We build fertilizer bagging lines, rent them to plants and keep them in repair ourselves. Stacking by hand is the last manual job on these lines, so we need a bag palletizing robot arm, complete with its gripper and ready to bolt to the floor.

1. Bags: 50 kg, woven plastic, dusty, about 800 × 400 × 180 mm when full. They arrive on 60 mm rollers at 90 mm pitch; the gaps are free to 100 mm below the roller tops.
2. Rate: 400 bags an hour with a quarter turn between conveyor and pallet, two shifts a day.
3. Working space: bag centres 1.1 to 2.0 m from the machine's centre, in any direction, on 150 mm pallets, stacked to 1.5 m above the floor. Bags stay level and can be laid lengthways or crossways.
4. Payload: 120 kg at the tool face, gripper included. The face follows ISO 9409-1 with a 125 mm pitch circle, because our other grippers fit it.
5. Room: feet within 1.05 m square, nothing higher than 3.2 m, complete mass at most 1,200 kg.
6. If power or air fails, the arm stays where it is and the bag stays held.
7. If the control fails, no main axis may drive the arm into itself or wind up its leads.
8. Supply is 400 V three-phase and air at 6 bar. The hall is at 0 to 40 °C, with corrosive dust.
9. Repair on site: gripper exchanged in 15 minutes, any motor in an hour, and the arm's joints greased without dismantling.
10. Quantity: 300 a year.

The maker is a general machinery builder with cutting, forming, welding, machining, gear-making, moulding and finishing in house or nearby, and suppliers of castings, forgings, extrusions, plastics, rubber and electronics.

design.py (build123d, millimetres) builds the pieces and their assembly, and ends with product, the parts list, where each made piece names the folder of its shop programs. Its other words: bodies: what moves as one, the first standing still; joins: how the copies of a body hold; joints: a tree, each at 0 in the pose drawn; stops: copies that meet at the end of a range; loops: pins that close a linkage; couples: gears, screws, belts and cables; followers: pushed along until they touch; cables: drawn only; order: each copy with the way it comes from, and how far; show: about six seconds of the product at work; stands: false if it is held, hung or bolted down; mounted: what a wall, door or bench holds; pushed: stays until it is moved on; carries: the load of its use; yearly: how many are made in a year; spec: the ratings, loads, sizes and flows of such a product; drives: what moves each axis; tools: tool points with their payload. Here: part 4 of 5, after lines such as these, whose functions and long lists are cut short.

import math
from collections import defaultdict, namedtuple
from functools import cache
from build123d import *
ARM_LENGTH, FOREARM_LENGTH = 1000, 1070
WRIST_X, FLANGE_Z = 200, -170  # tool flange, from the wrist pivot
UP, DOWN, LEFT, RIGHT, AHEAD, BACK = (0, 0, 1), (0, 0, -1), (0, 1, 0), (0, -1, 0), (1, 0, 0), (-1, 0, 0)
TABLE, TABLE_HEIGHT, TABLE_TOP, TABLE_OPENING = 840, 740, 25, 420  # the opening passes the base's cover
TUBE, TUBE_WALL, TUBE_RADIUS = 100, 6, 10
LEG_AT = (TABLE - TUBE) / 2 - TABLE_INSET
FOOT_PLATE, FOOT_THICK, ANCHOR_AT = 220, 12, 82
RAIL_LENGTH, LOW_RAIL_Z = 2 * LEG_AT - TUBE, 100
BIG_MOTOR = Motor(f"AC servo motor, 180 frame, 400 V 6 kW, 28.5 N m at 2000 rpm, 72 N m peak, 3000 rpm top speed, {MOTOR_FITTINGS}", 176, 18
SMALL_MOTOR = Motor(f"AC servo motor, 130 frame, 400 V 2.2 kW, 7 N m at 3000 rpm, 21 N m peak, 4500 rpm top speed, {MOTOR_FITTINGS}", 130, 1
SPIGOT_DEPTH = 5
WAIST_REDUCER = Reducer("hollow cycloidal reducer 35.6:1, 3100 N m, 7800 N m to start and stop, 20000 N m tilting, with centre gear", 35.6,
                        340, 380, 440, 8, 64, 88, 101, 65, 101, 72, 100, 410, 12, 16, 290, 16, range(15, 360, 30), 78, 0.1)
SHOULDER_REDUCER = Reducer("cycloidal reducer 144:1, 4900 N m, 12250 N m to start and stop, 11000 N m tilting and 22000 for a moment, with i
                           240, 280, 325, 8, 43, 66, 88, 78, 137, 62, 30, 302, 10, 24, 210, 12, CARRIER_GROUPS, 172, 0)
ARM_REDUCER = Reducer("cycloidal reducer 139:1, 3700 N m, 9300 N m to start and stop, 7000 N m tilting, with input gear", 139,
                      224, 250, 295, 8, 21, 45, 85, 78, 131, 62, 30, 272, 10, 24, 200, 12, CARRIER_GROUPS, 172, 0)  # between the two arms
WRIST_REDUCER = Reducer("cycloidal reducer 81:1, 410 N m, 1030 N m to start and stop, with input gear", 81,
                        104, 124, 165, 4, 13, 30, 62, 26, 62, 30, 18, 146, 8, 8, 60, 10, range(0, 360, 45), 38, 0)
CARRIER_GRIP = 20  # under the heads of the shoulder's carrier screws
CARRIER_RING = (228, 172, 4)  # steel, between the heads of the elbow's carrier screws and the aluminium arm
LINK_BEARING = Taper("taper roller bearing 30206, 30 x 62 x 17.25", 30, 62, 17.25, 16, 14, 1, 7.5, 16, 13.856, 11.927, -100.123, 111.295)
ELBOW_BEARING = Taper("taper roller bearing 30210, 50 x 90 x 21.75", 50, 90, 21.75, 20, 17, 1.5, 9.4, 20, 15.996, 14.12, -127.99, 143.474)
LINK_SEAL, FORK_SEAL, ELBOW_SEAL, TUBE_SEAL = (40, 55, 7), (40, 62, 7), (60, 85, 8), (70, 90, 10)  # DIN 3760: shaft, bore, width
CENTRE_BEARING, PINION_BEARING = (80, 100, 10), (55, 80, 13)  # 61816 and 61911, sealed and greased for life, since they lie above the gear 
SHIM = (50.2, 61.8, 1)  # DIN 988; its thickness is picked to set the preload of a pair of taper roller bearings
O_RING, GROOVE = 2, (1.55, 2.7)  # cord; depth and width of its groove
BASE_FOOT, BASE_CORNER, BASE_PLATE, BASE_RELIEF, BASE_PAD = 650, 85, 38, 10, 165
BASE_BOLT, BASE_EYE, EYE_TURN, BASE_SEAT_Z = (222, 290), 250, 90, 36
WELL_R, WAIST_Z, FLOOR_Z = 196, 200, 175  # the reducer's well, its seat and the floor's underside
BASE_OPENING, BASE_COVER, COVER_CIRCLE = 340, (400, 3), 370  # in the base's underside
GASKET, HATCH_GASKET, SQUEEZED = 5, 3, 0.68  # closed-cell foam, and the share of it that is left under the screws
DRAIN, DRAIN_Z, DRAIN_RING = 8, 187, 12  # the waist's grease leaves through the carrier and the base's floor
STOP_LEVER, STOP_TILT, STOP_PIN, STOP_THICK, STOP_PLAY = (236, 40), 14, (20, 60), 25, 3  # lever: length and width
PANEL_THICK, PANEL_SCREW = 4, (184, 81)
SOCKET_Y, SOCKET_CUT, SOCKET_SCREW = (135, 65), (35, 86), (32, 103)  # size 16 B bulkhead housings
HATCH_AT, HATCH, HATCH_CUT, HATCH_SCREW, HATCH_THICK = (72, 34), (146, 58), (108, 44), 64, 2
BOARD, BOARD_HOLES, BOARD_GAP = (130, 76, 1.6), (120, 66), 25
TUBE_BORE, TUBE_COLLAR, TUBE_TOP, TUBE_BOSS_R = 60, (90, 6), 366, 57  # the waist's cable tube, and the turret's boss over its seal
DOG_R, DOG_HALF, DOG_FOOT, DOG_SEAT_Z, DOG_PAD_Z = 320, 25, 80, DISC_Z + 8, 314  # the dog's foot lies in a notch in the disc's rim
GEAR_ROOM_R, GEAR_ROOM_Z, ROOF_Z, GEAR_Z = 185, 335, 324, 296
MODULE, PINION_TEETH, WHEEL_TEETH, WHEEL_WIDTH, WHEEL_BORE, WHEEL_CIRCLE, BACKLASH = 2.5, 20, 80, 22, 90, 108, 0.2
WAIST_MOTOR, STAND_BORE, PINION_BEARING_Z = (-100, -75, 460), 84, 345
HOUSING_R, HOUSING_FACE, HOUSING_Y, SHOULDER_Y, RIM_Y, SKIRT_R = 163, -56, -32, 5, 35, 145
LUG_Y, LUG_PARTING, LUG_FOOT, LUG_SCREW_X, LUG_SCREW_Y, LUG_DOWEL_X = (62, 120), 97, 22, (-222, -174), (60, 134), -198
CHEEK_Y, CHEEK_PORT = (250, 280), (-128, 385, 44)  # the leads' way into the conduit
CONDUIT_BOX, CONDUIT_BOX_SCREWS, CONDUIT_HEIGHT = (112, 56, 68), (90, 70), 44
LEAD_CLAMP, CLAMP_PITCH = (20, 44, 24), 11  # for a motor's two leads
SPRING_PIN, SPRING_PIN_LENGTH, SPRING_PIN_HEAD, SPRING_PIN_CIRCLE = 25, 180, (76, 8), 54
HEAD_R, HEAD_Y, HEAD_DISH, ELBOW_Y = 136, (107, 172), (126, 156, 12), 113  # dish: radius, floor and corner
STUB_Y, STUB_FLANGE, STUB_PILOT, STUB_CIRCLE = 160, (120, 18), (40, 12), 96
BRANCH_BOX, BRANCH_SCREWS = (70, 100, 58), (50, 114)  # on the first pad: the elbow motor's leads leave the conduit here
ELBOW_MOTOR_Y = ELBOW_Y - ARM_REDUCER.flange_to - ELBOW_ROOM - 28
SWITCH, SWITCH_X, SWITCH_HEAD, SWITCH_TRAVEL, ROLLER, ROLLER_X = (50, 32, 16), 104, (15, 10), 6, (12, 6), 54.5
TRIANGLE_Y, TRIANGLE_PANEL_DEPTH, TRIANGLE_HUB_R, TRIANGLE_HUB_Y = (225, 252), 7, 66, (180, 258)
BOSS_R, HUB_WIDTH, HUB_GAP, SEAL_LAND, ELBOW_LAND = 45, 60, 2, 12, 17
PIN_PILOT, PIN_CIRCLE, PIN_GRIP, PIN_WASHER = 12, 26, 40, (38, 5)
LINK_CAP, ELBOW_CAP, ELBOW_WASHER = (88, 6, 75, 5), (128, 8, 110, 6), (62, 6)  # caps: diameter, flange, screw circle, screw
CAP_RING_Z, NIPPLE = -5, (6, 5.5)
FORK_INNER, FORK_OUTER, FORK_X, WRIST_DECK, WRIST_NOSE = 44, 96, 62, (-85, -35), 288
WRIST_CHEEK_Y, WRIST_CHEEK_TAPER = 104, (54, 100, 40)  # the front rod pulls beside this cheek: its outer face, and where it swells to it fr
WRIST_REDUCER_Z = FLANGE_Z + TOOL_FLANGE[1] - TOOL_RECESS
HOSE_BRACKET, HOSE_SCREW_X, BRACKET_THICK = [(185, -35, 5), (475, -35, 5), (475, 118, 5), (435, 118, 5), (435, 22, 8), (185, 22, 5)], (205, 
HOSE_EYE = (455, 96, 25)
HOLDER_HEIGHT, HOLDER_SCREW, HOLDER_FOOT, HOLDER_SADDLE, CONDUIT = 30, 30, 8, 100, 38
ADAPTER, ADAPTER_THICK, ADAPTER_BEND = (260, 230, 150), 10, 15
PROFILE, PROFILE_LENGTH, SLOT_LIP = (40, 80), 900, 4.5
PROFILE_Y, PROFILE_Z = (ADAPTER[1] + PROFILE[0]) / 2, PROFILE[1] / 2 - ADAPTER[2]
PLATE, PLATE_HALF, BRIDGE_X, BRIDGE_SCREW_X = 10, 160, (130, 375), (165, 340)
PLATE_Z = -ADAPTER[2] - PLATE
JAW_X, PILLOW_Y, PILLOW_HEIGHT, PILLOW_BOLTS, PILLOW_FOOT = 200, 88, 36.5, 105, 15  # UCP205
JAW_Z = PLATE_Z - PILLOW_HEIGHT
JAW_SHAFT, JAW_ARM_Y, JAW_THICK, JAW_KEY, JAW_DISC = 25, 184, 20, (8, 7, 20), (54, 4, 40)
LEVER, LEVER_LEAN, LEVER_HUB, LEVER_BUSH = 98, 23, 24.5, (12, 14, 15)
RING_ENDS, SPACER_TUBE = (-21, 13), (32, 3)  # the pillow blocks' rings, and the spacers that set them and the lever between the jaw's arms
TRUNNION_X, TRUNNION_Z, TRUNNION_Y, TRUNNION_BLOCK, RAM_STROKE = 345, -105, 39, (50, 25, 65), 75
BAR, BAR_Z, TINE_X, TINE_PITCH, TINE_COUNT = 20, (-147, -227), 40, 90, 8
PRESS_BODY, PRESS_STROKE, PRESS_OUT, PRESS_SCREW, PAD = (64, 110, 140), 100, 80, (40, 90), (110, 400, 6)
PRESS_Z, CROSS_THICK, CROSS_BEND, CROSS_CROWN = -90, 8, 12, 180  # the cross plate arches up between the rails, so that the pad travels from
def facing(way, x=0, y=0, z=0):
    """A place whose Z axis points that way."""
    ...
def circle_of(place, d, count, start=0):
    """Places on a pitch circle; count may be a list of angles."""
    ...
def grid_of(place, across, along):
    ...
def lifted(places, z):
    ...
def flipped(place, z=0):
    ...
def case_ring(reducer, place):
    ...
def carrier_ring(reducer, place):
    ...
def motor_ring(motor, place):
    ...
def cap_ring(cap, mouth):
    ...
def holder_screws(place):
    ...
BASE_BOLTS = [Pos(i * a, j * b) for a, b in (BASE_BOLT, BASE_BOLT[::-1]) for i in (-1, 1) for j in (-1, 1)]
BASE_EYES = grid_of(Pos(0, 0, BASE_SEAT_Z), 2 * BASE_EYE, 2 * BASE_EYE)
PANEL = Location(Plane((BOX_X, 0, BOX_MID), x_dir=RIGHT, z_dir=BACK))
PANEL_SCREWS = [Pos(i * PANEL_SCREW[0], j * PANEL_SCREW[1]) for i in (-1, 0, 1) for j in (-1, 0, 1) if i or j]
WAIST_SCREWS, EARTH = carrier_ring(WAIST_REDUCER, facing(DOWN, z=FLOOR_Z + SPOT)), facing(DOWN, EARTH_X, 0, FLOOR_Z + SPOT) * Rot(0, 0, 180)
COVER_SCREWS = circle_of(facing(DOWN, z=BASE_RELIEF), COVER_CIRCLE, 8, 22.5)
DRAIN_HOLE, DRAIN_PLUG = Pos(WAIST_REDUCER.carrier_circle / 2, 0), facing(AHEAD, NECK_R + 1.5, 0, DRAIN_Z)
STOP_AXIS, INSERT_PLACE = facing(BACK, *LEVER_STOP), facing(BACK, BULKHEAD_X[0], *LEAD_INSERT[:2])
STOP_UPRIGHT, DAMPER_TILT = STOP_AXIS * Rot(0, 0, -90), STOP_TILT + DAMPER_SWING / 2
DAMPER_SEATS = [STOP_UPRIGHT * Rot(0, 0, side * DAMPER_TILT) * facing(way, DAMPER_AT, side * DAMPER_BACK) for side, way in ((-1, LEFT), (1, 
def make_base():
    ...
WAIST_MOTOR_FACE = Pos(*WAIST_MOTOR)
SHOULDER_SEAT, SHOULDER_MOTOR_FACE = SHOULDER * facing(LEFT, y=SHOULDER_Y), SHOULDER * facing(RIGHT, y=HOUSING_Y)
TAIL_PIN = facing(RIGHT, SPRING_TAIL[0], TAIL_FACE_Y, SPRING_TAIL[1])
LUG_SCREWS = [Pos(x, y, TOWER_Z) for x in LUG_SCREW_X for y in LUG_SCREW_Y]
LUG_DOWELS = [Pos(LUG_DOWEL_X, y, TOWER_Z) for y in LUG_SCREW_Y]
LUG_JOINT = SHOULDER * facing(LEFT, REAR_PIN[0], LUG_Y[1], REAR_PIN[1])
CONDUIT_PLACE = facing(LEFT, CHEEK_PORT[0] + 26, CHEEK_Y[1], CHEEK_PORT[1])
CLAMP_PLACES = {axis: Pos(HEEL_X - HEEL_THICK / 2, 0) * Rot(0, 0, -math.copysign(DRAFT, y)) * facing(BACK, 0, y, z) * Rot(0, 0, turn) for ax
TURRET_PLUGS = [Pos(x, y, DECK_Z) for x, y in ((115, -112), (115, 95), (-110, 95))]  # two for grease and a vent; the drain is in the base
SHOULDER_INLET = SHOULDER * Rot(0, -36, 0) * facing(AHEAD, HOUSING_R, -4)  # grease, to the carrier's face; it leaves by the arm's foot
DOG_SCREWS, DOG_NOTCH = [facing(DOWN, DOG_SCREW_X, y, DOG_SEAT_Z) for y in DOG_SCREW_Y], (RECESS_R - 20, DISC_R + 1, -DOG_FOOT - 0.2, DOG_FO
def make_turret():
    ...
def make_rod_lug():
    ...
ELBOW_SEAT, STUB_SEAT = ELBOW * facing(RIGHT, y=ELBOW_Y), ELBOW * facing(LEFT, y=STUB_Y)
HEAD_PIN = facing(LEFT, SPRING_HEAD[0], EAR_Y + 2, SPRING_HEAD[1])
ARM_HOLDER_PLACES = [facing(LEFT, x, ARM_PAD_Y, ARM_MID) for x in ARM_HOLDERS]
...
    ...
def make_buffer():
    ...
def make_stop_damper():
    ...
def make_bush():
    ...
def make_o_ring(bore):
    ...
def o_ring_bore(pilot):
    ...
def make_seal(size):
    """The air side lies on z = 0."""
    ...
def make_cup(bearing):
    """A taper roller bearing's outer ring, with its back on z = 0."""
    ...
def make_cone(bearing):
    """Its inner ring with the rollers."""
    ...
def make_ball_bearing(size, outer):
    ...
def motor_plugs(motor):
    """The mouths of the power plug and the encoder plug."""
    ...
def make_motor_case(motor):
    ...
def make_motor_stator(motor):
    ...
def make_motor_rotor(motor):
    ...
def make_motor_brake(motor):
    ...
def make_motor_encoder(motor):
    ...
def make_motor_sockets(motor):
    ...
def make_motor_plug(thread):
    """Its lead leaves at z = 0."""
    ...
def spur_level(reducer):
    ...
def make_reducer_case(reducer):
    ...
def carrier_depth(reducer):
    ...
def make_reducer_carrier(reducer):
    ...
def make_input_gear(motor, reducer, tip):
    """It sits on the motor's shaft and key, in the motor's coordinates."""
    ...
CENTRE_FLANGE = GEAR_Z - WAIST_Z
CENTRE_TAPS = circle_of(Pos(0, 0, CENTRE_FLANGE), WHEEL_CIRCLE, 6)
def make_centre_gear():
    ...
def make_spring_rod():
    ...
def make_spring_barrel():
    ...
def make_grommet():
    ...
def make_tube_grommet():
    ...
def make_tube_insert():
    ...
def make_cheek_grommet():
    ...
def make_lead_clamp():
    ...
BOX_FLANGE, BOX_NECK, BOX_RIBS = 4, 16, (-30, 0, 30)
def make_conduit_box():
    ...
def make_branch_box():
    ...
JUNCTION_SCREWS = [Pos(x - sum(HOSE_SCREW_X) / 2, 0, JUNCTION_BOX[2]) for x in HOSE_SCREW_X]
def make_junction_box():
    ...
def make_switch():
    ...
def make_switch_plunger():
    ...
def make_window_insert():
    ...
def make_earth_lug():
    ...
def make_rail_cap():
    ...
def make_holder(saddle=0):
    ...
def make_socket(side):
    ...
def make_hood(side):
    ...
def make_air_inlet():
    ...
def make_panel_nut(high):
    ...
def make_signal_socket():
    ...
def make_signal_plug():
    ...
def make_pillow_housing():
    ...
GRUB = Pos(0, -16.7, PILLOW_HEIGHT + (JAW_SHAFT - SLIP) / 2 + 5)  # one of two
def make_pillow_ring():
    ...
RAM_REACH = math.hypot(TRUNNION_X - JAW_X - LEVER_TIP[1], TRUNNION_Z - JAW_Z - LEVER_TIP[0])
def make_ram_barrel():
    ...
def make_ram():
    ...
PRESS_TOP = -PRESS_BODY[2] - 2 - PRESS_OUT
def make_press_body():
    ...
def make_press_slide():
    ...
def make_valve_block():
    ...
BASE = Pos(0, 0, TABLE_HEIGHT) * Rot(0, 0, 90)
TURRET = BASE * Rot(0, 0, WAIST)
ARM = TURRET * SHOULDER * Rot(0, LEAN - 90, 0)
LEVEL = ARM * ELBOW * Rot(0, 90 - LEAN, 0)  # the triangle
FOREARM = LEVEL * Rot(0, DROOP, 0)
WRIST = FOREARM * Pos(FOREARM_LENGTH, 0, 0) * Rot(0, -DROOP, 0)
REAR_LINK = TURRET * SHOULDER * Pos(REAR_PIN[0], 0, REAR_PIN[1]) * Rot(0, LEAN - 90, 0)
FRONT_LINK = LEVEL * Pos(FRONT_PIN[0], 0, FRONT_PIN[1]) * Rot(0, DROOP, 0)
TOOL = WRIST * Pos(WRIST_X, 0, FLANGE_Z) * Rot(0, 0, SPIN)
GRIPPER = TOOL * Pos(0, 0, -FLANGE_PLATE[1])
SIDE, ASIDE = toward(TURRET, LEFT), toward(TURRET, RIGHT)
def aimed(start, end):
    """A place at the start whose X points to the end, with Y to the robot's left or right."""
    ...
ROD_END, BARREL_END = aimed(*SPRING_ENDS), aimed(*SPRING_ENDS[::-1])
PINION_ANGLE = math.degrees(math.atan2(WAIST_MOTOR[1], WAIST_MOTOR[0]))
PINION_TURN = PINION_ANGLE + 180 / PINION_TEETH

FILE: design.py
MOTORS = {"waist": TURRET * flipped(WAIST_MOTOR_FACE), "shoulder": TURRET * flipped(SHOULDER_MOTOR_FACE) * Rot(0, 0, 180),
          "elbow": FOREARM * flipped(ELBOW_MOTOR_FACE), "wrist": WRIST * flipped(WRIST_MOTOR_FACE) * Rot(0, 0, 90)}
SHOULDER_TIP = SHOULDER_Y - HOUSING_Y + spur_level(SHOULDER_REDUCER)[1]
ELBOW_TIP = ELBOW_Y - ELBOW_MOTOR_Y - spur_level(ARM_REDUCER)[0]
WRIST_TIP = WRIST_DECK[1] - WRIST_REDUCER_Z - spur_level(WRIST_REDUCER)[0]
HALVES = {"front": GRIPPER, "rear": GRIPPER * Rot(0, 0, 180)}
JAWS = {half: place * Pos(JAW_X, 0, JAW_Z) for half, place in HALVES.items()}
RAMS = {half: aimed(place * Pos(TRUNNION_X, 0, TRUNNION_Z) * Rot(0, 0, 180), JAWS[half] * Pos(LEVER_TIP[1], 0, LEVER_TIP[0])) for half, place in HALVES.items()}
PRESSER = GRIPPER * Pos(0, 0, PRESS_Z)
INNER_PANEL = BASE * PANEL * Pos(0, 0, GASKET * SQUEEZED)
OUTER_PANEL = INNER_PANEL * Pos(0, 0, PANEL_THICK)
JUNCTION = WRIST * facing(LEFT, sum(HOSE_SCREW_X) / 2, WRIST_CHEEK_Y + BRACKET_THICK, HOSE_SCREWS[0].position.Z)

# ================================================================ order of assembly
PLACES, BODIES, JOINS, SCREWS = defaultdict(list), defaultdict(list, frame=[]), [], {}
# All screws are of class 12.9 and go in with thread locker; the grease plugs go in with sealant.
MOTOR_PARTS = ("case", "stator", "rotor", "brake", "encoder", "sockets")


def copies(name, body, places, join=None):
    """Notes where the copies of a piece stand, and on which body."""
    names = []
    for place in places if isinstance(places, list) else [places]:
        PLACES[name].append(place)
        names.append(f"{name}-{len(PLACES[name])}")
    BODIES[body] += names
    JOINS.extend([copy, *join] for copy in names if join)
    return names


def last(name):
    return f"{name}-{len(PLACES[name])}"


def step(names, way, travel):
    return {"put": names, "from": list(way), "travel": travel}


def put(name, body, places, travel=60, way=None, join=None):
    """One step; without a way, the copies come down their own Z axis."""
    return step(copies(name, body, places, join), way or toward(places[0] if isinstance(places, list) else places), travel)


def screws(d, length, body, places, frame=Location(), travel=0):
    name = f"Screw M{d}x{length}"
    SCREWS[name] = d, length
    return put(name, body, [frame * p for p in places], travel or length + 5)


def group(name, steps, way, travel):
    return [{"group": name, "steps": steps}, step([f"@{name}"], way, travel)]


def pedestal():
    legs = grid_of(Pos(0, 0, FOOT_THICK), 2 * LEG_AT, 2 * LEG_AT)
    steps = [put("Pedestal foot", "frame", lifted(legs, -FOOT_THICK)), put("Pedestal leg", "frame", legs)]
    JOINS.extend([f"Pedestal leg-{k}", f"Pedestal foot-{k}", "weld"] for k in range(1, 5))
    for z in (LOW_RAIL_Z, TABLE_HEIGHT - TABLE_TOP - TUBE / 2):
        for turn, ends in ((0, (2, 4)), (90, (1, 2)), (180, (1, 3)), (270, (3, 4))):
            steps.append(put("Pedestal rail", "frame", Rot(0, 0, turn) * facing(AHEAD, -RAIL_LENGTH / 2, LEG_AT, z), 150, toward(Rot(0, 0, turn), LEFT)))
            JOINS.extend([last("Pedestal rail"), f"Pedestal leg-{k}", "weld"] for k in ends)
    steps.append(put("Pedestal top", "frame", BASE * Pos(0, 0, -TABLE_TOP)))
    JOINS.extend(["Pedestal top-1", f"Pedestal {piece}-{k + shift}", "weld"] for piece, shift in (("leg", 0), ("rail", 4)) for k in range(1, 5))
    return steps


def reducer_steps(size, reducer, case, carrier, bodies, length, more=()):
    """A reducer with its two O-rings goes into its seat, and its case is screwed down."""
    unit = [*copies(f"{size} reducer case", bodies[0], case), *copies(f"{size} reducer carrier", bodies[1], carrier), *more]
    ring = put(f"{size} reducer O-ring", bodies[0], case * Pos(0, 0, reducer.flange_to + 6), reducer.length)
    face = put(f"{size} carrier O-ring", bodies[1], carrier * Pos(0, 0, GROOVE[0] / 2), 10, toward(carrier, DOWN))
    return [step(unit, toward(case), 10), ring, face], screws(reducer.case_screw, length, bodies[0], [flipped(p, reducer.flange_from) for p in case_ring(reducer, case)])


def geared_link(axis, size, reducer, case, carrier, bodies, length):
    unit, ring = reducer_steps(size, reducer, case, carrier, bodies, length)
    return [*group(f"{axis} reducer", unit, toward(case, DOWN), reducer.length + 20), ring]


def motor_steps(axis, size, motor, body, gear, screw_z, screw_length, turn=0):
    """gear: the steps that put the gear on the shaft."""
    place, rotor = MOTORS[axis], f"{axis} rotor"
    unit = [copy for part in MOTOR_PARTS for copy in copies(f"{size} motor {part}", rotor if part == "rotor" else body, place * Rot(0, 0, turn * (part == "rotor")))]
    steps = [step(unit, toward(place), 10), put(f"{size} motor O-ring", body, place * Pos(0, 0, SPIGOT_DEPTH / 2 + 0.3)), *gear, screws(8, screw_length, rotor, [Pos(0, 0, screw_z)], place)]
    return [*group(f"{axis} motor", steps, toward(place, DOWN), 200), screws(motor.screw, 35 if motor is BIG_MOTOR else 30, body, [flipped(p, -motor.flange) for p in motor_ring(motor, place)]),
            *(put(name, body, place * mouth, 15) for name, mouth in zip(("Power plug", "Encoder plug"), motor_plugs(motor)))]


def input_gear(axis):
    return [put(f"{axis.title()} input gear", f"{axis} rotor", MOTORS[axis])]


def bearing_step(size, place, hub, body, shaft, way):
    return step([*copies(f"{size} bearing cup", hub, place), *copies(f"{size} bearing cone", body, place, (last(shaft), "press"))], way, 80)


def cap_steps(size, cap, mouth, body):
    shim = [put("Link shim", body, mouth * Pos(0, 0, -LINK_SPIGOT - SHIM[2]), 40)] if cap is LINK_CAP else []
    parts = [put(f"{size} cap", body, mouth), put(f"{size} cap O-ring", body, mouth * Pos(0, 0, CAP_RING_Z), 25, toward(mouth, DOWN)), put("Grease nipple", body, mouth * Pos(0, 0, cap[1]), 15)]
    return [*shim, *group(last(f"{size} cap").lower().replace("-", " "), parts, toward(mouth), 40), screws(cap[3], 16 if cap is LINK_CAP else 20, body, cap_ring(cap, Pos(0, 0, cap[1])), mouth)]


def link_joint(joint, boss_body, mouth, rod_body, rod):
    """A rod's end on its pin, on two greased bearings face to face; joint is the boss's inner face."""
    seat = joint * Pos(0, 0, HUB_GAP + SEAL_LAND)
    return [put("Link seal", rod_body, flipped(joint, HUB_GAP + 1 + LINK_SEAL[2]), 70, toward(joint), (rod, "press")), put("Link pin", boss_body, joint, 90),
            screws(6, 40, boss_body, circle_of(flipped(joint, -PIN_GRIP), PIN_CIRCLE, 6)),
            *(bearing_step("Link", place, rod_body, boss_body, "Link pin", toward(seat)) for place in (seat, flipped(seat, 2 * LINK_BEARING.width))),
            put("Pin washer", boss_body, joint * Pos(0, 0, PIN_END + 0.5), 30), screws(8, 20, boss_body, [Pos(0, 0, PIN_END + 0.5 + PIN_WASHER[1])], joint),
            *cap_steps("Link", LINK_CAP, mouth, rod_body)]


def holders(body, places, name="Conduit holder"):
    return [s for place in places for s in (put(name, body, place, 20), screws(6, 16, body, holder_screws(Pos(0, 0, HOLDER_FOOT)), place))]


def plugs(body, frame, places):
    return [put("Grease plug", body, frame * place, 15) for place in places]


def foot():
    """Base and turret with the waist's drive."""
    seat, wheel = Pos(0, 0, WAIST_Z), TURRET * Rot(0, 0, PINION_ANGLE) * Pos(0, 0, WAIST_Z)
    unit, ring = reducer_steps("Waist", WAIST_REDUCER, TURRET * seat, BASE * seat, ("turret", "frame"), 45, copies("Centre gear", "centre gear", wheel))
    unit += [put("Waist wheel", "centre gear", wheel * Pos(0, 0, CENTRE_FLANGE)), screws(6, 30, "centre gear", lifted(CENTRE_TAPS, WHEEL_WIDTH), wheel),
             put("Drain O-ring", "frame", BASE * seat * DRAIN_HOLE * Pos(0, 0, GROOVE[0] / 2), 10, DOWN)]
    bearing = TURRET * Pos(0, 0, GEAR_ROOM_Z)
    turret = [put("Turret", "turret", TURRET), put("Tube seal", "turret", flipped(bearing, CENTRE_BEARING[2] + TUBE_SEAL[2] + 2), 120, DOWN, ("Turret-1", "press")),
              step([*copies("Centre bearing outer ring", "turret", bearing), *copies("Centre bearing inner ring", "centre gear", bearing)], DOWN, 100),
              *group("waist reducer", unit, DOWN, 120), ring,
              put("Stop dog", "turret", TURRET * Pos(0, 0, DOG_SEAT_Z - STOP_THICK), 30, DOWN), screws(12, 45, "turret", lifted(DOG_SCREWS, STOP_THICK), TURRET)]
    axis, cover = BASE * STOP_AXIS, BASE * facing(DOWN, z=BASE_RELIEF - GASKET * SQUEEZED)
    lever = BASE * STOP_UPRIGHT * Rot(0, 0, -STOP_TILT) * Pos(0, 0, -STOP_THICK / 2)
    stop = [*(put("Stop damper", "frame", BASE * p, 20) for p in DAMPER_SEATS), put("Stop lever", "stop lever", lever, 230, UP),
            put("Stop pin", "frame", axis * Pos(0, 0, -STOP_PIN[1] / 2), 180, join=("Base-1", "press"))]
    return [put("Base", "frame", BASE), put("Eye bolt", "frame", [BASE * p * Rot(0, 0, EYE_TURN) for p in BASE_EYES], 250), screws(20, 60, "frame", lifted(BASE_BOLTS, BASE_SEAT_Z), BASE, 250),
            put("Cable tube", "frame", BASE * seat, join=("Base-1", "press")), *stop, *plugs("frame", BASE, [DRAIN_PLUG]), *group("turret", turret, UP, 200), screws(16, 50, "frame", WAIST_SCREWS, BASE, 400),
            put("Earth lug", "frame", BASE * EARTH, 400), screws(6, 12, "frame", lifted([EARTH], LUG_PALM), BASE, 400),
            put("Tube grommet", "frame", BASE * Pos(0, 0, TUBE_TOP), 30, join=("Cable tube-1", "press")), put("Tube insert", "frame", BASE * INSERT_PLACE, 200, join=("Base-1", "press")),
            *group("base cover", [put("Base cover", "frame", cover), put("Base gasket", "frame", flipped(cover), 10, join=("Base cover-1", "glue"))], DOWN, 200),
            screws(6, 16, "frame", lifted(COVER_SCREWS, GASKET * SQUEEZED + BASE_COVER[1]), BASE, 200)]


def connector_plate():
    inner, board, hatch = INNER_PANEL, INNER_PANEL * BOARD_PLACE, OUTER_PANEL * Pos(*HATCH_AT, HATCH_GASKET * SQUEEZED)
    steps = [put("Connector plate", "frame", inner), put("Panel gasket", "frame", flipped(inner), 60, join=("Connector plate-1", "glue")),
             put("Standoff", "frame", [flipped(board * p) for p in BOARD_SCREWS]), screws(3, 8, "frame", lifted(BOARD_SCREWS, PANEL_THICK), board),
             put("Battery board", "frame", board * Pos(0, 0, -BOARD_GAP - BOARD[2]), 20, toward(inner, DOWN)), screws(3, 8, "frame", [flipped(p, -BOARD_GAP - BOARD[2]) for p in BOARD_SCREWS], board),
             put("Air inlet", "frame", OUTER_PANEL * INLETS[0]), put("Air inlet nut", "frame", flipped(inner * INLETS[0]), 30),
             put("Signal socket", "frame", OUTER_PANEL * INLETS[1]), put("Signal socket nut", "frame", flipped(inner * INLETS[1]), 30)]
    for p, socket, hood in zip(SOCKETS, ("Socket", "Encoder socket"), ("Plug hood", "Encoder hood")):
        steps += [step([*copies(socket, "frame", OUTER_PANEL * p), *copies(hood, "frame", OUTER_PANEL * p)], toward(inner), 30),
                  screws(4, 8, "frame", grid_of(p * Pos(0, 0, SOCKET_FLANGE[2]), *SOCKET_SCREW), OUTER_PANEL)]
    cover = [put("Battery cover", "frame", hatch), put("Battery gasket", "frame", flipped(hatch), 10, join=("Battery cover-1", "glue"))]
    return [*group("connector plate", steps, toward(inner), 60), screws(6, 16, "frame", PANEL_SCREWS, OUTER_PANEL), *group("battery cover", cover, toward(inner), 20),
            screws(4, 8, "frame", lifted(BATTERY_COVER.holes[0][0], HATCH_THICK), hatch), put("Signal plug", "frame", OUTER_PANEL * INLETS[1], 20)]


def turret_fittings():
    pinion = TURRET * Pos(*WAIST_MOTOR[:2], PINION_Z) * Rot(0, 0, PINION_TURN)
    journal = pinion * Pos(0, 0, JOURNAL_Z)
    gear = [put("Waist pinion", "waist rotor", pinion),
            step([*copies("Pinion bearing outer ring", "turret", journal), *copies("Pinion bearing inner ring", "waist rotor", journal, ("Waist pinion-1", "press"))], UP, 120),
            put("Circlip", "waist rotor", pinion * Pos(0, 0, CIRCLIP_Z), 120)]
    clamps = [s for place in CLAMP_PLACES.values() for s in (put("Lead clamp", "turret", TURRET * place, 10), screws(6, 35, "turret", [Pos(0, 0, LEAD_CLAMP[2])], TURRET * place))]
    return [*plugs("turret", TURRET, [*TURRET_PLUGS, SHOULDER_INLET]), *clamps,
            *motor_steps("waist", "Large", BIG_MOTOR, "turret", group("pinion", gear, DOWN, 60), WAIST_MOTOR[2] - PINION_Z - PINION_SCREW_Z, 50, -PINION_TURN),
            put("Lug dowel", "turret", [TURRET * p for p in lifted(LUG_DOWELS, -13)], 30, join=("Turret-1", "press")), put("Rod lug", "turret", TURRET, 30), screws(12, 40, "turret", lifted(LUG_SCREWS, LUG_FOOT), TURRET),
            put("Cheek grommet", "turret", TURRET * facing(LEFT, CHEEK_PORT[0], CHEEK_Y[1], CHEEK_PORT[1]), 40, join=("Turret-1", "press")),
            put("Conduit box", "turret", TURRET * CONDUIT_PLACE, 20), screws(6, 16, "turret", grid_of(Pos(0, 0, BOX_FLANGE), *CONDUIT_BOX_SCREWS), TURRET * CONDUIT_PLACE)]


def spring_pin(body, mouth):
    return [put("Spring pin", body, mouth, SPRING_PIN_LENGTH + 5), screws(6, 20, body, SPRING_PIN_CUTS[0].places, mouth)]


def lower_arm():
    seat, case = TURRET * SHOULDER_SEAT, ARM * facing(LEFT, y=SHOULDER_Y)
    steps = [put("Lower arm", "arm", ARM), *geared_link("shoulder", "Shoulder", SHOULDER_REDUCER, case, seat, ("arm", "turret"), 45),
             *(put("Buffer", "arm", ARM * p, 20) for p in ARM_BUFFERS), *plugs("arm", ARM, ARM_PLUGS), *holders("arm", [ARM * p for p in ARM_HOLDER_PLACES], "Conduit saddle")]
    spring = step([*copies("Gas spring rod", "spring rod", ROD_END), *copies("Gas spring barrel", "spring barrel", BARREL_END)], toward(ARM), 500)  # it is charged once both pins are in
    return [*group("lower arm", steps, SIDE, 260), screws(12, 40, "turret", carrier_ring(SHOULDER_REDUCER, flipped(seat, -CARRIER_GRIP))),
            *motor_steps("shoulder", "Large", BIG_MOTOR, "turret", input_gear("shoulder"), SHOULDER_TIP, 100),
            spring, *spring_pin("turret", TURRET * TAIL_PIN), *spring_pin("arm", ARM * HEAD_PIN)]


def forearm():
    seat, stub, hub = ARM * ELBOW_SEAT, ARM * STUB_SEAT, LEVEL * facing(LEFT, y=TRIANGLE_HUB_Y[0])
    backs = hub * Pos(0, 0, ELBOW_LAND + ELBOW_BEARING.cup)
    steps = [put("Forearm", "forearm", FOREARM), *geared_link("elbow", "Arm", ARM_REDUCER, FOREARM * facing(RIGHT, y=ELBOW_Y), seat, ("forearm", "arm"), 45),
             put("Buffer", "forearm", FOREARM * FOLD_BUFFER, 20), *plugs("forearm", FOREARM, [FOREARM_PLUG]), *holders("forearm", [FOREARM * FOREARM_HOLDER]),
             put("Branch box", "forearm", FOREARM * BRANCH_PLACE, 20), screws(6, 12, "forearm", grid_of(Pos(0, 0, BOX_FLANGE), *BRANCH_SCREWS), FOREARM * BRANCH_PLACE)]
    triangle = [put("Triangle", "triangle", LEVEL), put("Elbow seal", "triangle", flipped(hub, 2 + ELBOW_SEAL[2]), 90, SIDE, ("Triangle-1", "press")),
                put("Conduit bracket", "triangle", LEVEL * MAST_PLACE, 20), screws(6, 20, "triangle", lifted(MAST_SCREWS, BRACKET_THICK), LEVEL * MAST_PLACE), *holders("triangle", [LEVEL * MAST_PLACE * MAST_HOLDER])]
    shaft = [put("Elbow shaft", "arm", stub), put("Elbow shaft O-ring", "arm", stub * Pos(0, 0, STUB_RING_Z), 20, ASIDE)]
    # Twenty M12 at 55 kN hold 16,500 N m by friction, and the ring spreads each over the aluminium at 140 MPa.
    return [*group("forearm", steps, ASIDE, 60), put("Carrier ring", "arm", ARM * RING_SEAT, 40), screws(12, 65, "arm", carrier_ring(ARM_REDUCER, Pos(0, 0, CARRIER_RING[2])), ARM * RING_SEAT),
            *motor_steps("elbow", "Large", BIG_MOTOR, "forearm", input_gear("elbow"), ELBOW_TIP, 50),
            *group("elbow shaft", shaft, SIDE, 30), screws(10, 25, "arm", lifted(STUB_SCREWS, -11), stub), *group("triangle", triangle, SIDE, 120),
            bearing_step("Elbow", flipped(backs), "triangle", "arm", "Elbow shaft", SIDE), put("Elbow shims", "arm", backs * Pos(0, 0, -ELBOW_SHIMS / 2), 60),
            bearing_step("Elbow", backs, "triangle", "arm", "Elbow shaft", SIDE), put("Elbow washer", "arm", stub * Pos(0, 0, STUB_END + 0.5), 30),
            screws(12, 25, "arm", [Pos(0, 0, STUB_END + 0.5 + ELBOW_WASHER[1])], stub), *cap_steps("Elbow", ELBOW_CAP, LEVEL * TRIANGLE_MOUTH, "triangle")]


def wrist():
    seat = Pos(0, 0, WRIST_REDUCER_Z - FLANGE_Z)
    steps = [put("Wrist housing", "wrist", WRIST), *geared_link("wrist", "Wrist", WRIST_REDUCER, WRIST * Pos(WRIST_X, 0, FLANGE_Z) * seat, TOOL * seat, ("wrist", "tool"), 35),
             put("Tool flange", "tool", TOOL, 30, DOWN), screws(10, 20, "tool", carrier_ring(WRIST_REDUCER, facing(DOWN, z=FLANGE_SCREW_Z)), TOOL),
             put("Tool dowel", "tool", TOOL * TOOL_DOWEL * Pos(0, 0, -10), 30, join=("Tool flange-1", "press")), *plugs("tool", TOOL, [FLANGE_PLUG]),
             step([*copies("Overtravel switch", "wrist", WRIST * SWITCH_PLACE), *copies("Overtravel plunger", "plunger", WRIST * SWITCH_PLACE)], UP, 20), screws(4, 25, "wrist", lifted(SWITCH_SCREWS, SWITCH[2]), WRIST * SWITCH_PLACE),
             *motor_steps("wrist", "Small", SMALL_MOTOR, "wrist", input_gear("wrist"), WRIST_TIP, 55), *holders("wrist", [WRIST * WRIST_HOLDER]), *plugs("wrist", WRIST, WRIST_PLUGS),
             put("Hose bracket", "wrist", WRIST * facing(RIGHT, y=WRIST_CHEEK_Y + BRACKET_THICK), 20, SIDE), put("Junction box", "wrist", JUNCTION, 20), screws(8, 45, "wrist", JUNCTION_SCREWS, JUNCTION),
             put("Hose grommet", "wrist", WRIST * facing(LEFT, HOSE_EYE[0], WRIST_CHEEK_Y, HOSE_EYE[1]), 20)]
    steps = [*group("wrist", steps, toward(WRIST, AHEAD), 150), put("Wrist shaft", "forearm", FOREARM * facing(LEFT, FOREARM_LENGTH), 200, join=("Forearm-1", "press"))]
    for mouth in (WRIST * m for m in FORK_MOUTHS):
        steps += [put("Fork seal", "wrist", flipped(mouth, FORK_INNER + 2 + FORK_SEAL[2] - FORK_OUTER), 70, toward(mouth), ("Wrist housing-1", "press")),
                  bearing_step("Link", flipped(mouth, -LINK_SPIGOT - SHIM[2]), "wrist", "forearm", "Wrist shaft", toward(mouth)), *cap_steps("Link", LINK_CAP, mouth, "wrist")]
    return steps


def rods():
    steps = []
    for name, frame, mouths, ends in (("Rear rod", REAR_LINK, REAR_MOUTHS, ((TURRET * LUG_JOINT, "turret"), (LEVEL * TRIANGLE_JOINTS[0], "triangle"))),
                                      ("Front rod", FRONT_LINK, FRONT_MOUTHS, ((LEVEL * TRIANGLE_JOINTS[1], "triangle"), (WRIST * WRIST_JOINT, "wrist")))):
        steps.append(put(name, name.lower(), frame, 200))
        for mouth, end in zip(mouths, ends):
            steps += link_joint(*end, frame * mouth, name.lower(), last(name))
    return steps

def jaw(half):
    """One jaw on its bridge, with its cylinder."""
    frame, axle, ram, body = HALVES[half], JAWS[half], RAMS[half], f"{half} jaw"
    keyed_at = lambda y: axle * Location(Plane((0, y - JAW_THICK / 2, 0), x_dir=UP, z_dir=LEFT))
    key = lambda y: put("Key", body, axle * Pos(0, y, JAW_SHAFT / 2 - KEY_DEPTH) * Rot(0, 0, 90), 10)
    shaft = [put("Jaw shaft", body, axle), key(0), put("Jaw lever", body, keyed_at(0), 220, toward(axle, RIGHT)), put("Set screw", body, keyed_at(0) * JAW_LEVER.cuts[2].places[0], 15),
             put("Lever bush", body, keyed_at(0) * Pos(*LEVER_TIP, (JAW_THICK - LEVER_BUSH[2]) / 2), 25, join=(last("Jaw lever"), "press"))]
    for side, way in ((1, LEFT), (-1, RIGHT)):
        block, end = flipped(frame * Pos(JAW_X, side * PILLOW_Y, PLATE_Z)) * Rot(0, 0, 90 - 90 * side), axle * facing(way, y=side * SHAFT_HALF)
        spacer = lambda y: put("Jaw spacer", body, axle * facing(way, y=side * y), 200)
        shaft += [spacer(JAW_THICK / 2), step([*copies("Pillow block", "tool", block), *copies("Pillow block ring", body, block)], toward(axle, way), 140), put("Grub screw", body, block * GRUB, 40), spacer(PILLOW_Y - RING_ENDS[0]),
                  key(side * JAW_ARM_Y), put("Jaw arm", body, keyed_at(side * JAW_ARM_Y), 30, toward(axle, way)), put("End disc", body, end, 20),
                  screws(5, 12, body, circle_of(Pos(0, 0, JAW_DISC[1]), JAW_DISC[2], 6), end), screws(8, 16, body, [Pos(0, 0, JAW_DISC[1])], end)]
    comb = [put("Comb bar", body, [axle * Pos(TINE_X, 0, z) for z in BAR_Z]), put("Tine", body, [axle * Pos(TINE_X, y) for y in TINE_Y], 130, DOWN)]
    JOINS.extend([tine, bar, "weld"] for tine in comb[1]["put"] for bar in comb[0]["put"])
    cylinder = [step([*copies("Jaw cylinder", f"{half} cylinder", ram), *copies("Jaw ram", f"{half} ram", ram)], UP, 10)]
    for side, way in ((1, LEFT), (-1, RIGHT)):
        block = frame * Pos(TRUNNION_X, side * (TRUNNION_Y + 1 + TRUNNION_BLOCK[1] / 2), -ADAPTER[2]) * Rot(0, 0, 90 - 90 * side)
        cylinder += group(f"{half} trunnion {side}", [put("Trunnion block", "tool", block), put("Trunnion bush", "tool", block * BLOCK_CUTS[0].places[0], 25, join=(last("Trunnion block"), "press"))], toward(frame, way), 30)
    under, pin = frame * Pos(0, 0, PLATE_Z), ram * facing(LEFT, RAM_REACH, -RAM_FORK[1] / 2 - 0.2)
    feet = [flipped(under * p, -PILLOW_FOOT) for p in PILLOW_SCREWS]
    steps = [put("Jaw bridge", "tool", under), *group(f"{half} jaw", shaft, DOWN, 130), screws(10, 40, "tool", lifted(PILLOW_SCREWS, PLATE), under), put("Washer", "tool", feet, 300), put("Nut", "tool", lifted(feet, 2), 300),
             *group(f"{half} cylinder", cylinder, UP, 80), screws(8, 25, "tool", [flipped(p) for p in BLOCK_SCREWS], under), put("Fork pin", f"{half} ram", pin, 70), put("Nut", f"{half} ram", flipped(pin), 25)]
    return [*group(f"{half} half", steps, DOWN, 130), screws(8, 20, "tool", [flipped(p) for p in BRIDGE_SCREWS], under, 400),
            *group(f"{half} comb", comb, DOWN, 250), screws(8, 45, body, [keyed_at(side * JAW_ARM_Y) * p for side in (-1, 1) for p in JAW_ARM.cuts[2].places])]


def gripper():
    steps = [put("Adapter", "tool", GRIPPER), put("Window insert", "tool", GRIPPER * facing(LEFT, 0, ADAPTER[1] / 2, ADAPTER_WINDOW_Z), 20, join=("Adapter-1", "press"))]
    for side, way in ((1, LEFT), (-1, RIGHT)):
        sides = [p for p in ADAPTER_SCREWS if p.position.Y * side > 0]
        below = [flipped(Pos(x * p.position.X, p.position.Y, PLATE_Z + PLATE)) for x, row in ((1, BRIDGE_SCREWS), (-1, BRIDGE_SCREWS), (1, CROSS_SCREWS)) for p in row if p.position.Y * side > 0]
        nuts = [GRIPPER * p for p in lifted(sides, -ADAPTER_THICK - SLOT_LIP) + lifted(below, -SLOT_LIP)]
        rail = [put("Gripper rail", "tool", GRIPPER * facing(AHEAD, -PROFILE_LENGTH / 2, side * PROFILE_Y, PROFILE_Z)), put("Slot nut", "tool", nuts, PROFILE_LENGTH, toward(GRIPPER, AHEAD))]
        rail += [put("Rail cap", "tool", GRIPPER * facing(end, end[0] * PROFILE_LENGTH / 2, side * PROFILE_Y, PROFILE_Z), 20, join=(last("Gripper rail"), "press")) for end in (AHEAD, BACK)]
        steps += [*group(f"rail {side}", rail, toward(GRIPPER, way), 40), screws(8, 20, "tool", sides, GRIPPER)]
    top, pad = PRESSER * Pos(0, 0, CROSS_THICK), PRESSER * Pos(0, 0, PRESS_TOP - PRESS_PLATE - PAD[2])
    presser = [put("Cross plate", "tool", PRESSER), step([*copies("Press cylinder", "tool", PRESSER), *copies("Press slide", "presser", PRESSER)], DOWN, 20), screws(8, 25, "tool", PRESS_SCREWS, top),
               put("Press pad", "presser", pad, 20, DOWN), screws(6, 16, "presser", [flipped(p) for p in PAD_SCREWS], pad), put("Valve block", "tool", top, 20), screws(5, 20, "tool", lifted(VALVE_SCREWS, 10), top)]
    steps += [*group("presser", presser, DOWN, 140), screws(8, 20, "tool", [flipped(p, -ADAPTER[2] - CROSS_THICK) for p in CROSS_SCREWS], GRIPPER), *jaw("front"), *jaw("rear")]
    seats = [GRIPPER * p for p in lifted(PLATE_SCREWS, ADAPTER_THICK)]
    return [put("Flange plate", "tool", GRIPPER, 30, DOWN), screws(10, 25, "tool", TOOL_SCREWS, GRIPPER), *group("gripper", steps, DOWN, 30),
            put("Washer", "tool", seats, 500), screws(10, 25, "tool", lifted(seats, 2), travel=500)]


ORDER = [*pedestal(), *foot(), *connector_plate(), *turret_fittings(), *lower_arm(), *forearm(), *wrist(), *rods(), *gripper()]


def placed(name, piece):
    return [place * piece for place in PLACES[name]]


if __name__ == "__main__":
    assembly = Compound(children=[
        *placed("Pedestal foot", make_pedestal_foot()),  # Pedestal foot
        *placed("Pedestal leg", make_pedestal_leg()),  # Pedestal leg
        *placed("Pedestal rail", make_pedestal_rail()),  # Pedestal rail
        *placed("Pedestal top", make_pedestal_top()),  # Pedestal top
        *placed("Centre gear", make_centre_gear()),  # Centre gear
        *placed("Waist reducer case", make_reducer_case(WAIST_REDUCER)),  # Waist reducer case
        *placed("Waist reducer carrier", make_reducer_carrier(WAIST_REDUCER)),  # Waist reducer carrier
        *placed("Waist reducer O-ring", make_o_ring(o_ring_bore(WAIST_REDUCER.body))),  # Waist reducer O-ring
        *placed("Waist carrier O-ring", make_o_ring(WAIST_REDUCER.o_ring)),  # Waist carrier O-ring
        *placed("Drain O-ring", make_o_ring(DRAIN_RING)),  # Drain O-ring
        *placed("Waist wheel", make_waist_wheel()),  # Waist wheel
        *placed("Turret", make_turret()),  # Turret
        *placed("Tube seal", make_seal(TUBE_SEAL)),  # Tube seal
        *placed("Centre bearing outer ring", make_ball_bearing(CENTRE_BEARING, True)),  # Centre bearing outer ring
        *placed("Centre bearing inner ring", make_ball_bearing(CENTRE_BEARING, False)),  # Centre bearing inner ring
        *placed("Base", make_base()),  # Base
        *placed("Base cover", make_base_cover()),  # Base cover
        *placed("Base gasket", make_base_gasket()),  # Base gasket
        *placed("Stop lever", make_stop_lever()),  # Stop lever
        *placed("Stop dog", make_stop_dog()),  # Stop dog
        *placed("Stop damper", make_stop_damper()),  # Stop damper
        *placed("Stop pin", make_dowel(*STOP_PIN)),  # Stop pin
        *placed("Cable tube", make_cable_tube()),  # Cable tube
        *placed("Tube insert", make_tube_insert()),  # Tube insert
        *placed("Earth lug", make_earth_lug()),  # Earth lug
        *placed("Eye bolt", make_eye_bolt()),  # Eye bolt
        *placed("Connector plate", make_connector_plate()),  # Connector plate
        *placed("Panel gasket", make_panel_gasket()),  # Panel gasket
        *placed("Standoff", make_standoff()),  # Standoff
        *placed("Battery board", make_battery_board()),  # Battery board
        *placed("Air inlet", make_air_inlet()),  # Air inlet
        *placed("Air inlet nut", make_panel_nut(5)),  # Air inlet nut
        *placed("Signal socket", make_signal_socket()),  # Signal socket
        *placed("Signal socket nut", make_panel_nut(3)),  # Signal socket nut
        *placed("Signal plug", make_signal_plug()),  # Signal plug
        *placed("Socket", make_socket(1)),  # Socket
        *placed("Plug hood", make_hood(1)),  # Plug hood
        *placed("Encoder socket", make_socket(-1)),  # Encoder socket
        *placed("Encoder hood", make_hood(-1)),  # Encoder hood
        *placed("Battery cover", make_battery_cover()),  # Battery cover
        *placed("Battery gasket", make_battery_gasket()),  # Battery gasket
        *placed("Grease plug", make_grease_plug()),  # Grease plug
        *placed("Large motor case", make_motor_case(BIG_MOTOR)),  # Large motor case
        *placed("Large motor stator", make_motor_stator(BIG_MOTOR)),  # Large motor stator
        *placed("Large motor rotor", make_motor_rotor(BIG_MOTOR)),  # Large motor rotor
        *placed("Large motor brake", make_motor_brake(BIG_MOTOR)),  # Large motor brake
        *placed("Large motor encoder", make_motor_encoder(BIG_MOTOR)),  # Large motor encoder
        *placed("Large motor sockets", make_motor_sockets(BIG_MOTOR)),  # Large motor sockets
        *placed("Power plug", make_motor_plug(PLUG_THREADS[0])),  # Power plug
        *placed("Encoder plug", make_motor_plug(PLUG_THREADS[1])),  # Encoder plug
        *placed("Large motor O-ring", make_o_ring(o_ring_bore(BIG_MOTOR.spigot))),  # Large motor O-ring
        *placed("Waist pinion", make_waist_pinion()),  # Waist pinion
        *placed("Pinion bearing outer ring", make_ball_bearing(PINION_BEARING, True)),  # Pinion bearing outer ring
        *placed("Pinion bearing inner ring", make_ball_bearing(PINION_BEARING, False)),  # Pinion bearing inner ring
        *placed("Circlip", make_circlip()),  # Circlip
        *placed("Lead clamp", make_lead_clamp()),  # Lead clamp
        *placed("Conduit box", make_conduit_box()),  # Conduit box
        *placed("Lug dowel", make_dowel(10, 30)),  # Lug dowel
        *placed("Rod lug", make_rod_lug()),  # Rod lug
        *placed("Conduit holder", make_holder()),  # Conduit holder
        *placed("Conduit saddle", make_holder(HOLDER_SADDLE)),  # Conduit saddle
        *placed("Lower arm", make_lower_arm()),  # Lower arm
        *placed("Shoulder reducer case", make_reducer_case(SHOULDER_REDUCER)),  # Shoulder reducer case
        *placed("Shoulder reducer carrier", make_reducer_carrier(SHOULDER_REDUCER)),  # Shoulder reducer carrier
        *placed("Shoulder reducer O-ring", make_o_ring(o_ring_bore(SHOULDER_REDUCER.body))),  # Shoulder reducer O-ring
        *placed("Shoulder carrier O-ring", make_o_ring(SHOULDER_REDUCER.o_ring)),  # Shoulder carrier O-ring
        *placed("Arm reducer case", make_reducer_case(ARM_REDUCER)),  # Arm reducer case
        *placed("Arm reducer carrier", make_reducer_carrier(ARM_REDUCER)),  # Arm reducer carrier
        *placed("Arm reducer O-ring", make_o_ring(o_ring_bore(ARM_REDUCER.body))),  # Arm reducer O-ring
        *placed("Arm carrier O-ring", make_o_ring(ARM_REDUCER.o_ring)),  # Arm carrier O-ring
        *placed("Buffer", make_buffer()),  # Buffer
        *placed("Gas spring rod", make_spring_rod()),  # Gas spring rod
        *placed("Gas spring barrel", make_spring_barrel()),  # Gas spring barrel
        *placed("Shoulder input gear", make_input_gear(BIG_MOTOR, SHOULDER_REDUCER, SHOULDER_TIP)),  # Shoulder input gear
        *placed("Spring pin", make_spring_pin()),  # Spring pin
        *placed("Forearm", make_forearm()),  # Forearm
        *placed("Branch box", make_branch_box()),  # Branch box
        *placed("Carrier ring", make_carrier_ring()),  # Carrier ring
        *placed("Triangle", make_triangle()),  # Triangle
        *placed("Elbow seal", make_seal(ELBOW_SEAL)),  # Elbow seal
        *placed("Conduit bracket", make_conduit_bracket()),  # Conduit bracket
        *placed("Elbow input gear", make_input_gear(BIG_MOTOR, ARM_REDUCER, ELBOW_TIP)),  # Elbow input gear
        *placed("Elbow shaft", make_elbow_shaft()),  # Elbow shaft
        *placed("Elbow shaft O-ring", make_o_ring(o_ring_bore(STUB_PILOT[0]))),  # Elbow shaft O-ring
        *placed("Elbow bearing cup", make_cup(ELBOW_BEARING)),  # Elbow bearing cup
        *placed("Elbow bearing cone", make_cone(ELBOW_BEARING)),  # Elbow bearing cone
        *placed("Elbow shims", make_ring(*SHIM[:2], ELBOW_SHIMS)),  # Elbow shims
        *placed("Elbow washer", make_elbow_washer()),  # Elbow washer
        *placed("Elbow cap", make_elbow_cap()),  # Elbow cap
        *placed("Elbow cap O-ring", make_o_ring(o_ring_bore(ELBOW_BEARING.outer))),  # Elbow cap O-ring
        *placed("Wrist housing", make_wrist_housing()),  # Wrist housing
        *placed("Wrist reducer case", make_reducer_case(WRIST_REDUCER)),  # Wrist reducer case
        *placed("Wrist reducer carrier", make_reducer_carrier(WRIST_REDUCER)),  # Wrist reducer carrier
        *placed("Wrist reducer O-ring", make_o_ring(o_ring_bore(WRIST_REDUCER.body))),  # Wrist reducer O-ring
        *placed("Wrist carrier O-ring", make_o_ring(WRIST_REDUCER.o_ring)),  # Wrist carrier O-ring
        *placed("Tool flange", make_tool_flange()),  # Tool flange
        *placed("Tool dowel", make_dowel(10, 30)),  # Tool dowel
        *placed("Small motor case", make_motor_case(SMALL_MOTOR)),  # Small motor case
        *placed("Small motor stator", make_motor_stator(SMALL_MOTOR)),  # Small motor stator
        *placed("Small motor rotor", make_motor_rotor(SMALL_MOTOR)),  # Small motor rotor
        *placed("Small motor brake", make_motor_brake(SMALL_MOTOR)),  # Small motor brake
        *placed("Small motor encoder", make_motor_encoder(SMALL_MOTOR)),  # Small motor encoder
        *placed("Small motor sockets", make_motor_sockets(SMALL_MOTOR)),  # Small motor sockets
        *placed("Small motor O-ring", make_o_ring(o_ring_bore(SMALL_MOTOR.spigot))),  # Small motor O-ring
        *placed("Wrist input gear", make_input_gear(SMALL_MOTOR, WRIST_REDUCER, WRIST_TIP)),  # Wrist input gear
        *placed("Hose bracket", make_hose_bracket()),  # Hose bracket
        *placed("Junction box", make_junction_box()),  # Junction box
        *placed("Overtravel switch", make_switch()),  # Overtravel switch
        *placed("Overtravel plunger", make_switch_plunger()),  # Overtravel plunger
        *placed("Wrist shaft", make_wrist_shaft()),  # Wrist shaft
        *placed("Fork seal", make_seal(FORK_SEAL)),  # Fork seal
        *placed("Link seal", make_seal(LINK_SEAL)),  # Link seal
        *placed("Link bearing cup", make_cup(LINK_BEARING)),  # Link bearing cup
        *placed("Link bearing cone", make_cone(LINK_BEARING)),  # Link bearing cone
        *placed("Link shim", make_ring(*SHIM)),  # Link shim
        *placed("Link cap", make_link_cap()),  # Link cap
        *placed("Link cap O-ring", make_o_ring(o_ring_bore(LINK_BEARING.outer))),  # Link cap O-ring
        *placed("Grease nipple", make_grease_nipple()),  # Grease nipple
        *placed("Rear rod", make_rear_rod()),  # Rear rod
        *placed("Link pin", make_link_pin()),  # Link pin
        *placed("Pin washer", make_pin_washer()),  # Pin washer
        *placed("Front rod", make_front_rod()),  # Front rod
        *placed("Tube grommet", make_tube_grommet()),  # Tube grommet
        *placed("Cheek grommet", make_cheek_grommet()),  # Cheek grommet
        *placed("Window insert", make_window_insert()),  # Window insert
        *placed("Hose grommet", make_grommet()),  # Hose grommet
        *placed("Rail cap", make_rail_cap()),  # Rail cap
        *placed("Flange plate", make_flange_plate()),  # Flange plate
        *placed("Adapter", make_adapter()),  # Adapter
        *placed("Gripper rail", make_gripper_rail()),  # Gripper rail
        *placed("Slot nut", make_slot_nut()),  # Slot nut
        *placed("Cross plate", make_cross_plate()),  # Cross plate
        *placed("Press cylinder", make_press_body()),  # Press cylinder
        *placed("Press slide", make_press_slide()),  # Press slide
        *placed("Press pad", make_press_pad()),  # Press pad
        *placed("Valve block", make_valve_block()),  # Valve block
        *placed("Jaw shaft", make_jaw_shaft()),  # Jaw shaft
        *placed("Jaw spacer", make_jaw_spacer()),  # Jaw spacer
        *placed("Key", make_key()),  # Key
        *placed("Jaw lever", make_jaw_lever()),  # Jaw lever
        *placed("Lever bush", make_ring(*LEVER_BUSH)),  # Lever bush
        *placed("Set screw", make_set_screw(6, 12)),  # Set screw
        *placed("Grub screw", make_set_screw(6, 5)),  # Grub screw
        *placed("Pillow block", make_pillow_housing()),  # Pillow block
        *placed("Pillow block ring", make_pillow_ring()),  # Pillow block ring
        *placed("Jaw arm", make_jaw_arm()),  # Jaw arm
        *placed("End disc", make_end_disc()),  # End disc
        *placed("Comb bar", make_comb_bar()),  # Comb bar
        *placed("Tine", make_tine()),  # Tine
        *placed("Jaw cylinder", make_ram_barrel()),  # Jaw cylinder
        *placed("Jaw ram", make_ram()),  # Jaw ram
        *placed("Trunnion block", make_trunnion_block()),  # Trunnion block
        *placed("Trunnion bush", make_bush()),  # Trunnion bush
        *placed("Jaw bridge", make_jaw_bridge()),  # Jaw bridge
        *placed("Washer", make_ring(10.5, 20, 2)),  # Washer
        *placed("Nut", make_nut()),  # Nut
        *placed("Fork pin", make_shoulder_screw()),  # Fork pin
        *placed("Screw M3x8", make_screw(3, 8)),  # Screw M3x8
        *placed("Screw M4x8", make_screw(4, 8)),  # Screw M4x8
        *placed("Screw M4x25", make_screw(4, 25)),  # Screw M4x25
        *placed("Screw M5x12", make_screw(5, 12)),  # Screw M5x12
        *placed("Screw M5x16", make_screw(5, 16)),  # Screw M5x16
        *placed("Screw M5x20", make_screw(5, 20)),  # Screw M5x20
        *placed("Screw M6x12", make_screw(6, 12)),  # Screw M6x12
        *placed("Screw M6x16", make_screw(6, 16)),  # Screw M6x16
        *placed("Screw M6x20", make_screw(6, 20)),  # Screw M6x20
        *placed("Screw M6x30", make_screw(6, 30)),  # Screw M6x30
        *placed("Screw M6x35", make_screw(6, 35)),  # Screw M6x35
        *placed("Screw M6x40", make_screw(6, 40)),  # Screw M6x40
        *placed("Screw M8x16", make_screw(8, 16)),  # Screw M8x16
        *placed("Screw M8x20", make_screw(8, 20)),  # Screw M8x20
        *placed("Screw M8x25", make_screw(8, 25)),  # Screw M8x25
        *placed("Screw M8x30", make_screw(8, 30)),  # Screw M8x30
        *placed("Screw M8x35", make_screw(8, 35)),  # Screw M8x35
        *placed("Screw M8x45", make_screw(8, 45)),  # Screw M8x45
        *placed("Screw M8x50", make_screw(8, 50)),  # Screw M8x50
        *placed("Screw M8x55", make_screw(8, 55)),  # Screw M8x55
        *placed("Screw M8x100", make_screw(8, 100)),  # Screw M8x100
        *placed("Screw M10x20", make_screw(10, 20)),  # Screw M10x20
        *placed("Screw M10x25", make_screw(10, 25)),  # Screw M10x25
        *placed("Screw M10x40", make_screw(10, 40)),  # Screw M10x40
        *placed("Screw M10x45", make_screw(10, 45)),  # Screw M10x45
        *placed("Screw M12x25", make_screw(12, 25)),  # Screw M12x25
        *placed("Screw M12x35", make_screw(12, 35)),  # Screw M12x35
        *placed("Screw M12x40", make_screw(12, 40)),  # Screw M12x40
        *placed("Screw M12x45", make_screw(12, 45)),  # Screw M12x45
        *placed("Screw M12x65", make_screw(12, 65)),  # Screw M12x65
        *placed("Screw M16x50", make_screw(16, 50)),  # Screw M16x50
        *placed("Screw M20x60", make_screw(20, 60)),  # Screw M20x60
    ])

# ================================================================ product
FRAMES = {"frame": BASE, "turret": TURRET, "arm": ARM, "triangle": LEVEL, "forearm": FOREARM, "wrist": WRIST, "tool": GRIPPER}
YELLOW, BLACK, RED, GREY = "#f7b219 paint", "#1c1e22 paint", "#c8203a paint", "#9a9da2 paint"
MADE = {("cast iron", YELLOW): ["Base", "Turret", "Rod lug", "Rear rod", "Front rod"],
        ("ductile iron", YELLOW): ["Triangle"],  # EN-GJS-500-7
        ("aluminium A356", YELLOW): ["Lower arm", "Forearm", "Wrist housing"],  # the foundry delivers them heat-treated to T6
        ("mild steel S235", BLACK): ["Pedestal top", "Pedestal leg", "Pedestal rail", "Pedestal foot", "Battery cover", "Base cover"],
        ("alloy steel 42CrMo4", YELLOW): ["Stop lever", "Stop dog", "Carrier ring", "Elbow shaft"],
        ("foam", "black rubber"): ["Base gasket", "Panel gasket", "Battery gasket"],
        ("mild steel S235", YELLOW): ["Connector plate", "Hose bracket", "Conduit bracket"],
        ("mild steel S235", "blackened steel"): ["Pin washer", "Elbow washer", "Cable tube"],
        ("aluminium 6061-T6", YELLOW): ["Link cap", "Elbow cap"],
        ("alloy steel 42CrMo4", "blackened steel"): ["Link pin", "Wrist shaft", "Spring pin", "Jaw lever"],
        ("case-hardening steel 16MnCr5", "ground steel"): ["Waist wheel", "Waist pinion"],
        ("steel C45", "blackened steel"): ["Tool flange", "Jaw shaft"],
        ("steel C45", "zinc steel"): ["Flange plate"],
        ("aluminium 5052-H32", "anodised aluminium"): ["Adapter", "Cross plate", "Press pad"],
        ("aluminium 6063-T6", "anodised aluminium"): ["Gripper rail"],
        ("aluminium 6061-T6", "anodised aluminium"): ["Jaw bridge", "Trunnion block", "End disc", "Jaw spacer"],
        ("aluminium 6061-T6", RED): ["Jaw arm"],
        ("stainless steel 304", "stainless steel"): ["Comb bar", "Tine"],
        ("FR4", "green plastic"): ["Battery board"]}


def bought(name, material, finish, grams, threads=None):
    return {"bought": name, "material": material, "finish": finish, "grams": grams, **({"threads": threads} if threads else {})}


def motor_pieces(size, motor, grams):
    looks = zip(("aluminium", "copper", "steel", "steel", "PC", "zinc"), ("#17181a paint", "copper", "bright steel", "zinc steel", "green plastic", GREY))
    threads = {"rotor": female([Pos(0, 0, motor.shaft_length)], 8, 22),
               "sockets": [{**female([mouth * Pos(0, 0, 10 - PLUG_LENGTH)], d, 10, 1)[0], "male": True} for mouth, d in zip(motor_plugs(motor), PLUG_THREADS)]}
    return {f"{size} motor {part}": bought(motor.name, *look, g, threads.get(part)) for part, look, g in zip(MOTOR_PARTS, looks, grams)}


def reducer_pieces(size, reducer, case, carrier):
    return {f"{size} reducer case": bought(reducer.name, "steel", YELLOW, case), f"{size} carrier O-ring": {"bought": f"ORING {reducer.o_ring}x{O_RING}"},
            f"{size} reducer carrier": bought(reducer.name, "steel", "ground steel", carrier, female(carrier_ring(reducer, facing(DOWN)), reducer.carrier_screw, carrier_depth(reducer)))}


def seal_piece(size, grams):
    return bought("rotary shaft seal {} x {} x {}, type A, nbr".format(*size), "rubber", "black rubber", grams)


GAS_SPRING = "nitrogen gas spring with spherical plain bearings in its eyes, 15 kN, 110 stroke"
CENTRE_UNIT, PINION_UNIT = "sealed ball bearing 61816-2RS, 80 x 100 x 10", "sealed ball bearing 61911-2RS C3, 55 x 80 x 13"
LIMIT_SWITCH = "safety limit switch with roller plunger, two positive-opening normally closed contacts, 24 V 1 A, opens at 2 of 6 mm, IP67"
PAINTED_SCREWS = ("Screw M5x16", "Screw M10x45", "Screw M12x45", "Screw M12x65")  # on the links' caps and round the large reducers: painted over once they are tight
CONNECTOR = "heavy-duty connector size 16 B, bulkhead housing with locking lever and hood, male inserts 12 x 40 A 690 V, 12 x 10 A and earth, coding pin on the right"
ENCODER_CONNECTOR = "heavy-duty connector size 16 B, bulkhead housing with locking lever and screened hood, female insert 40 x 10 A 250 V, coding pin on the left"
AIR_INLET = "bulkhead push-in fitting M16x1, 10 mm tube, 10 bar"
PILLOW, JAW_CYLINDER = "pillow block ball bearing UCP205 for a 25 mm shaft", "air cylinder 63 x 75 with trunnions, fork and reed switches, 10 bar"
PRESS_CYLINDER = "guided air cylinder 32 x 100 with reed switches, 10 bar"
PIECES = {**{name: {"folder": name.lower().replace(" ", "_"), "material": material, "finish": finish} for (material, finish), names in MADE.items() for name in names},
          **{name: {"bought": f"ISO4762 M{d}x{length}", "finish": YELLOW if name in PAINTED_SCREWS else "blackened steel" if d > 8 else "zinc steel"} for name, (d, length) in SCREWS.items()},
          **motor_pieces("Large", BIG_MOTOR, (6000, 9000, 5500, 3000, 200, 160)), **motor_pieces("Small", SMALL_MOTOR, (2000, 3000, 1700, 1000, 150, 160)),
          **reducer_pieces("Waist", WAIST_REDUCER, 24500, 48500), **reducer_pieces("Shoulder", SHOULDER_REDUCER, 15000, 42000), **reducer_pieces("Arm", ARM_REDUCER, 9500, 34000), **reducer_pieces("Wrist", WRIST_REDUCER, 2900, 1800),
          **{f"{name} O-ring": {"bought": f"ORING {o_ring_bore(pilot):g}x{O_RING}"} for name, pilot in (("Large motor", BIG_MOTOR.spigot), ("Small motor", SMALL_MOTOR.spigot),
             ("Waist reducer", WAIST_REDUCER.body), ("Shoulder reducer", SHOULDER_REDUCER.body), ("Arm reducer", ARM_REDUCER.body), ("Wrist reducer", WRIST_REDUCER.body),
             ("Elbow shaft", STUB_PILOT[0]), ("Link cap", LINK_BEARING.outer), ("Elbow cap", ELBOW_BEARING.outer))},
          "Drain O-ring": {"bought": f"ORING {DRAIN_RING}x{O_RING}"},
          **{name: bought(kind, "zinc", "nickel", grams, female([facing(DOWN, z=-PLUG_LENGTH)], d, 10, 1)) for name, kind, grams, d in
             zip(("Power plug", "Encoder plug"), ("circular power plug M23, 8 pins, 630 V 30 A", "circular signal plug M17, 8 pins, 5 V 1 A"), (110, 55), PLUG_THREADS)},
          "Centre gear": bought(WAIST_REDUCER.name, "steel", "ground steel", 2100, female(CENTRE_TAPS, 6, 12)),
          "Shoulder input gear": bought(SHOULDER_REDUCER.name, "steel", "ground steel", 800), "Elbow input gear": bought(ARM_REDUCER.name, "steel", "ground steel", 550),
          "Wrist input gear": bought(WRIST_REDUCER.name, "steel", "ground steel", 300),
          "Link bearing cup": bought(LINK_BEARING.name, "bearing steel 100Cr6", "ground steel", 76), "Link bearing cone": bought(LINK_BEARING.name, "bearing steel 100Cr6", "ground steel", 154),
          "Elbow bearing cup": bought(ELBOW_BEARING.name, "bearing steel 100Cr6", "ground steel", 178), "Elbow bearing cone": bought(ELBOW_BEARING.name, "bearing steel 100Cr6", "ground steel", 362),
          "Centre bearing outer ring": bought(CENTRE_UNIT, "bearing steel", "ground steel", 70), "Centre bearing inner ring": bought(CENTRE_UNIT, "bearing steel", "ground steel", 82),
          "Pinion bearing outer ring": bought(PINION_UNIT, "bearing steel", "ground steel", 90), "Pinion bearing inner ring": bought(PINION_UNIT, "bearing steel", "ground steel", 100),
          "Circlip": {**bought("shaft circlip DIN 471 55 x 2, groove 52 x 2.15", "spring steel", "blackened spring steel", 11), "flexible": True},
          "Link shim": bought("shim ring DIN988 50 x 62 x 1", "steel", "bright steel", 8), "Elbow shims": bought("pack of shim rings DIN988 50 x 62, 3.5 thick", "steel", "bright steel", 28),
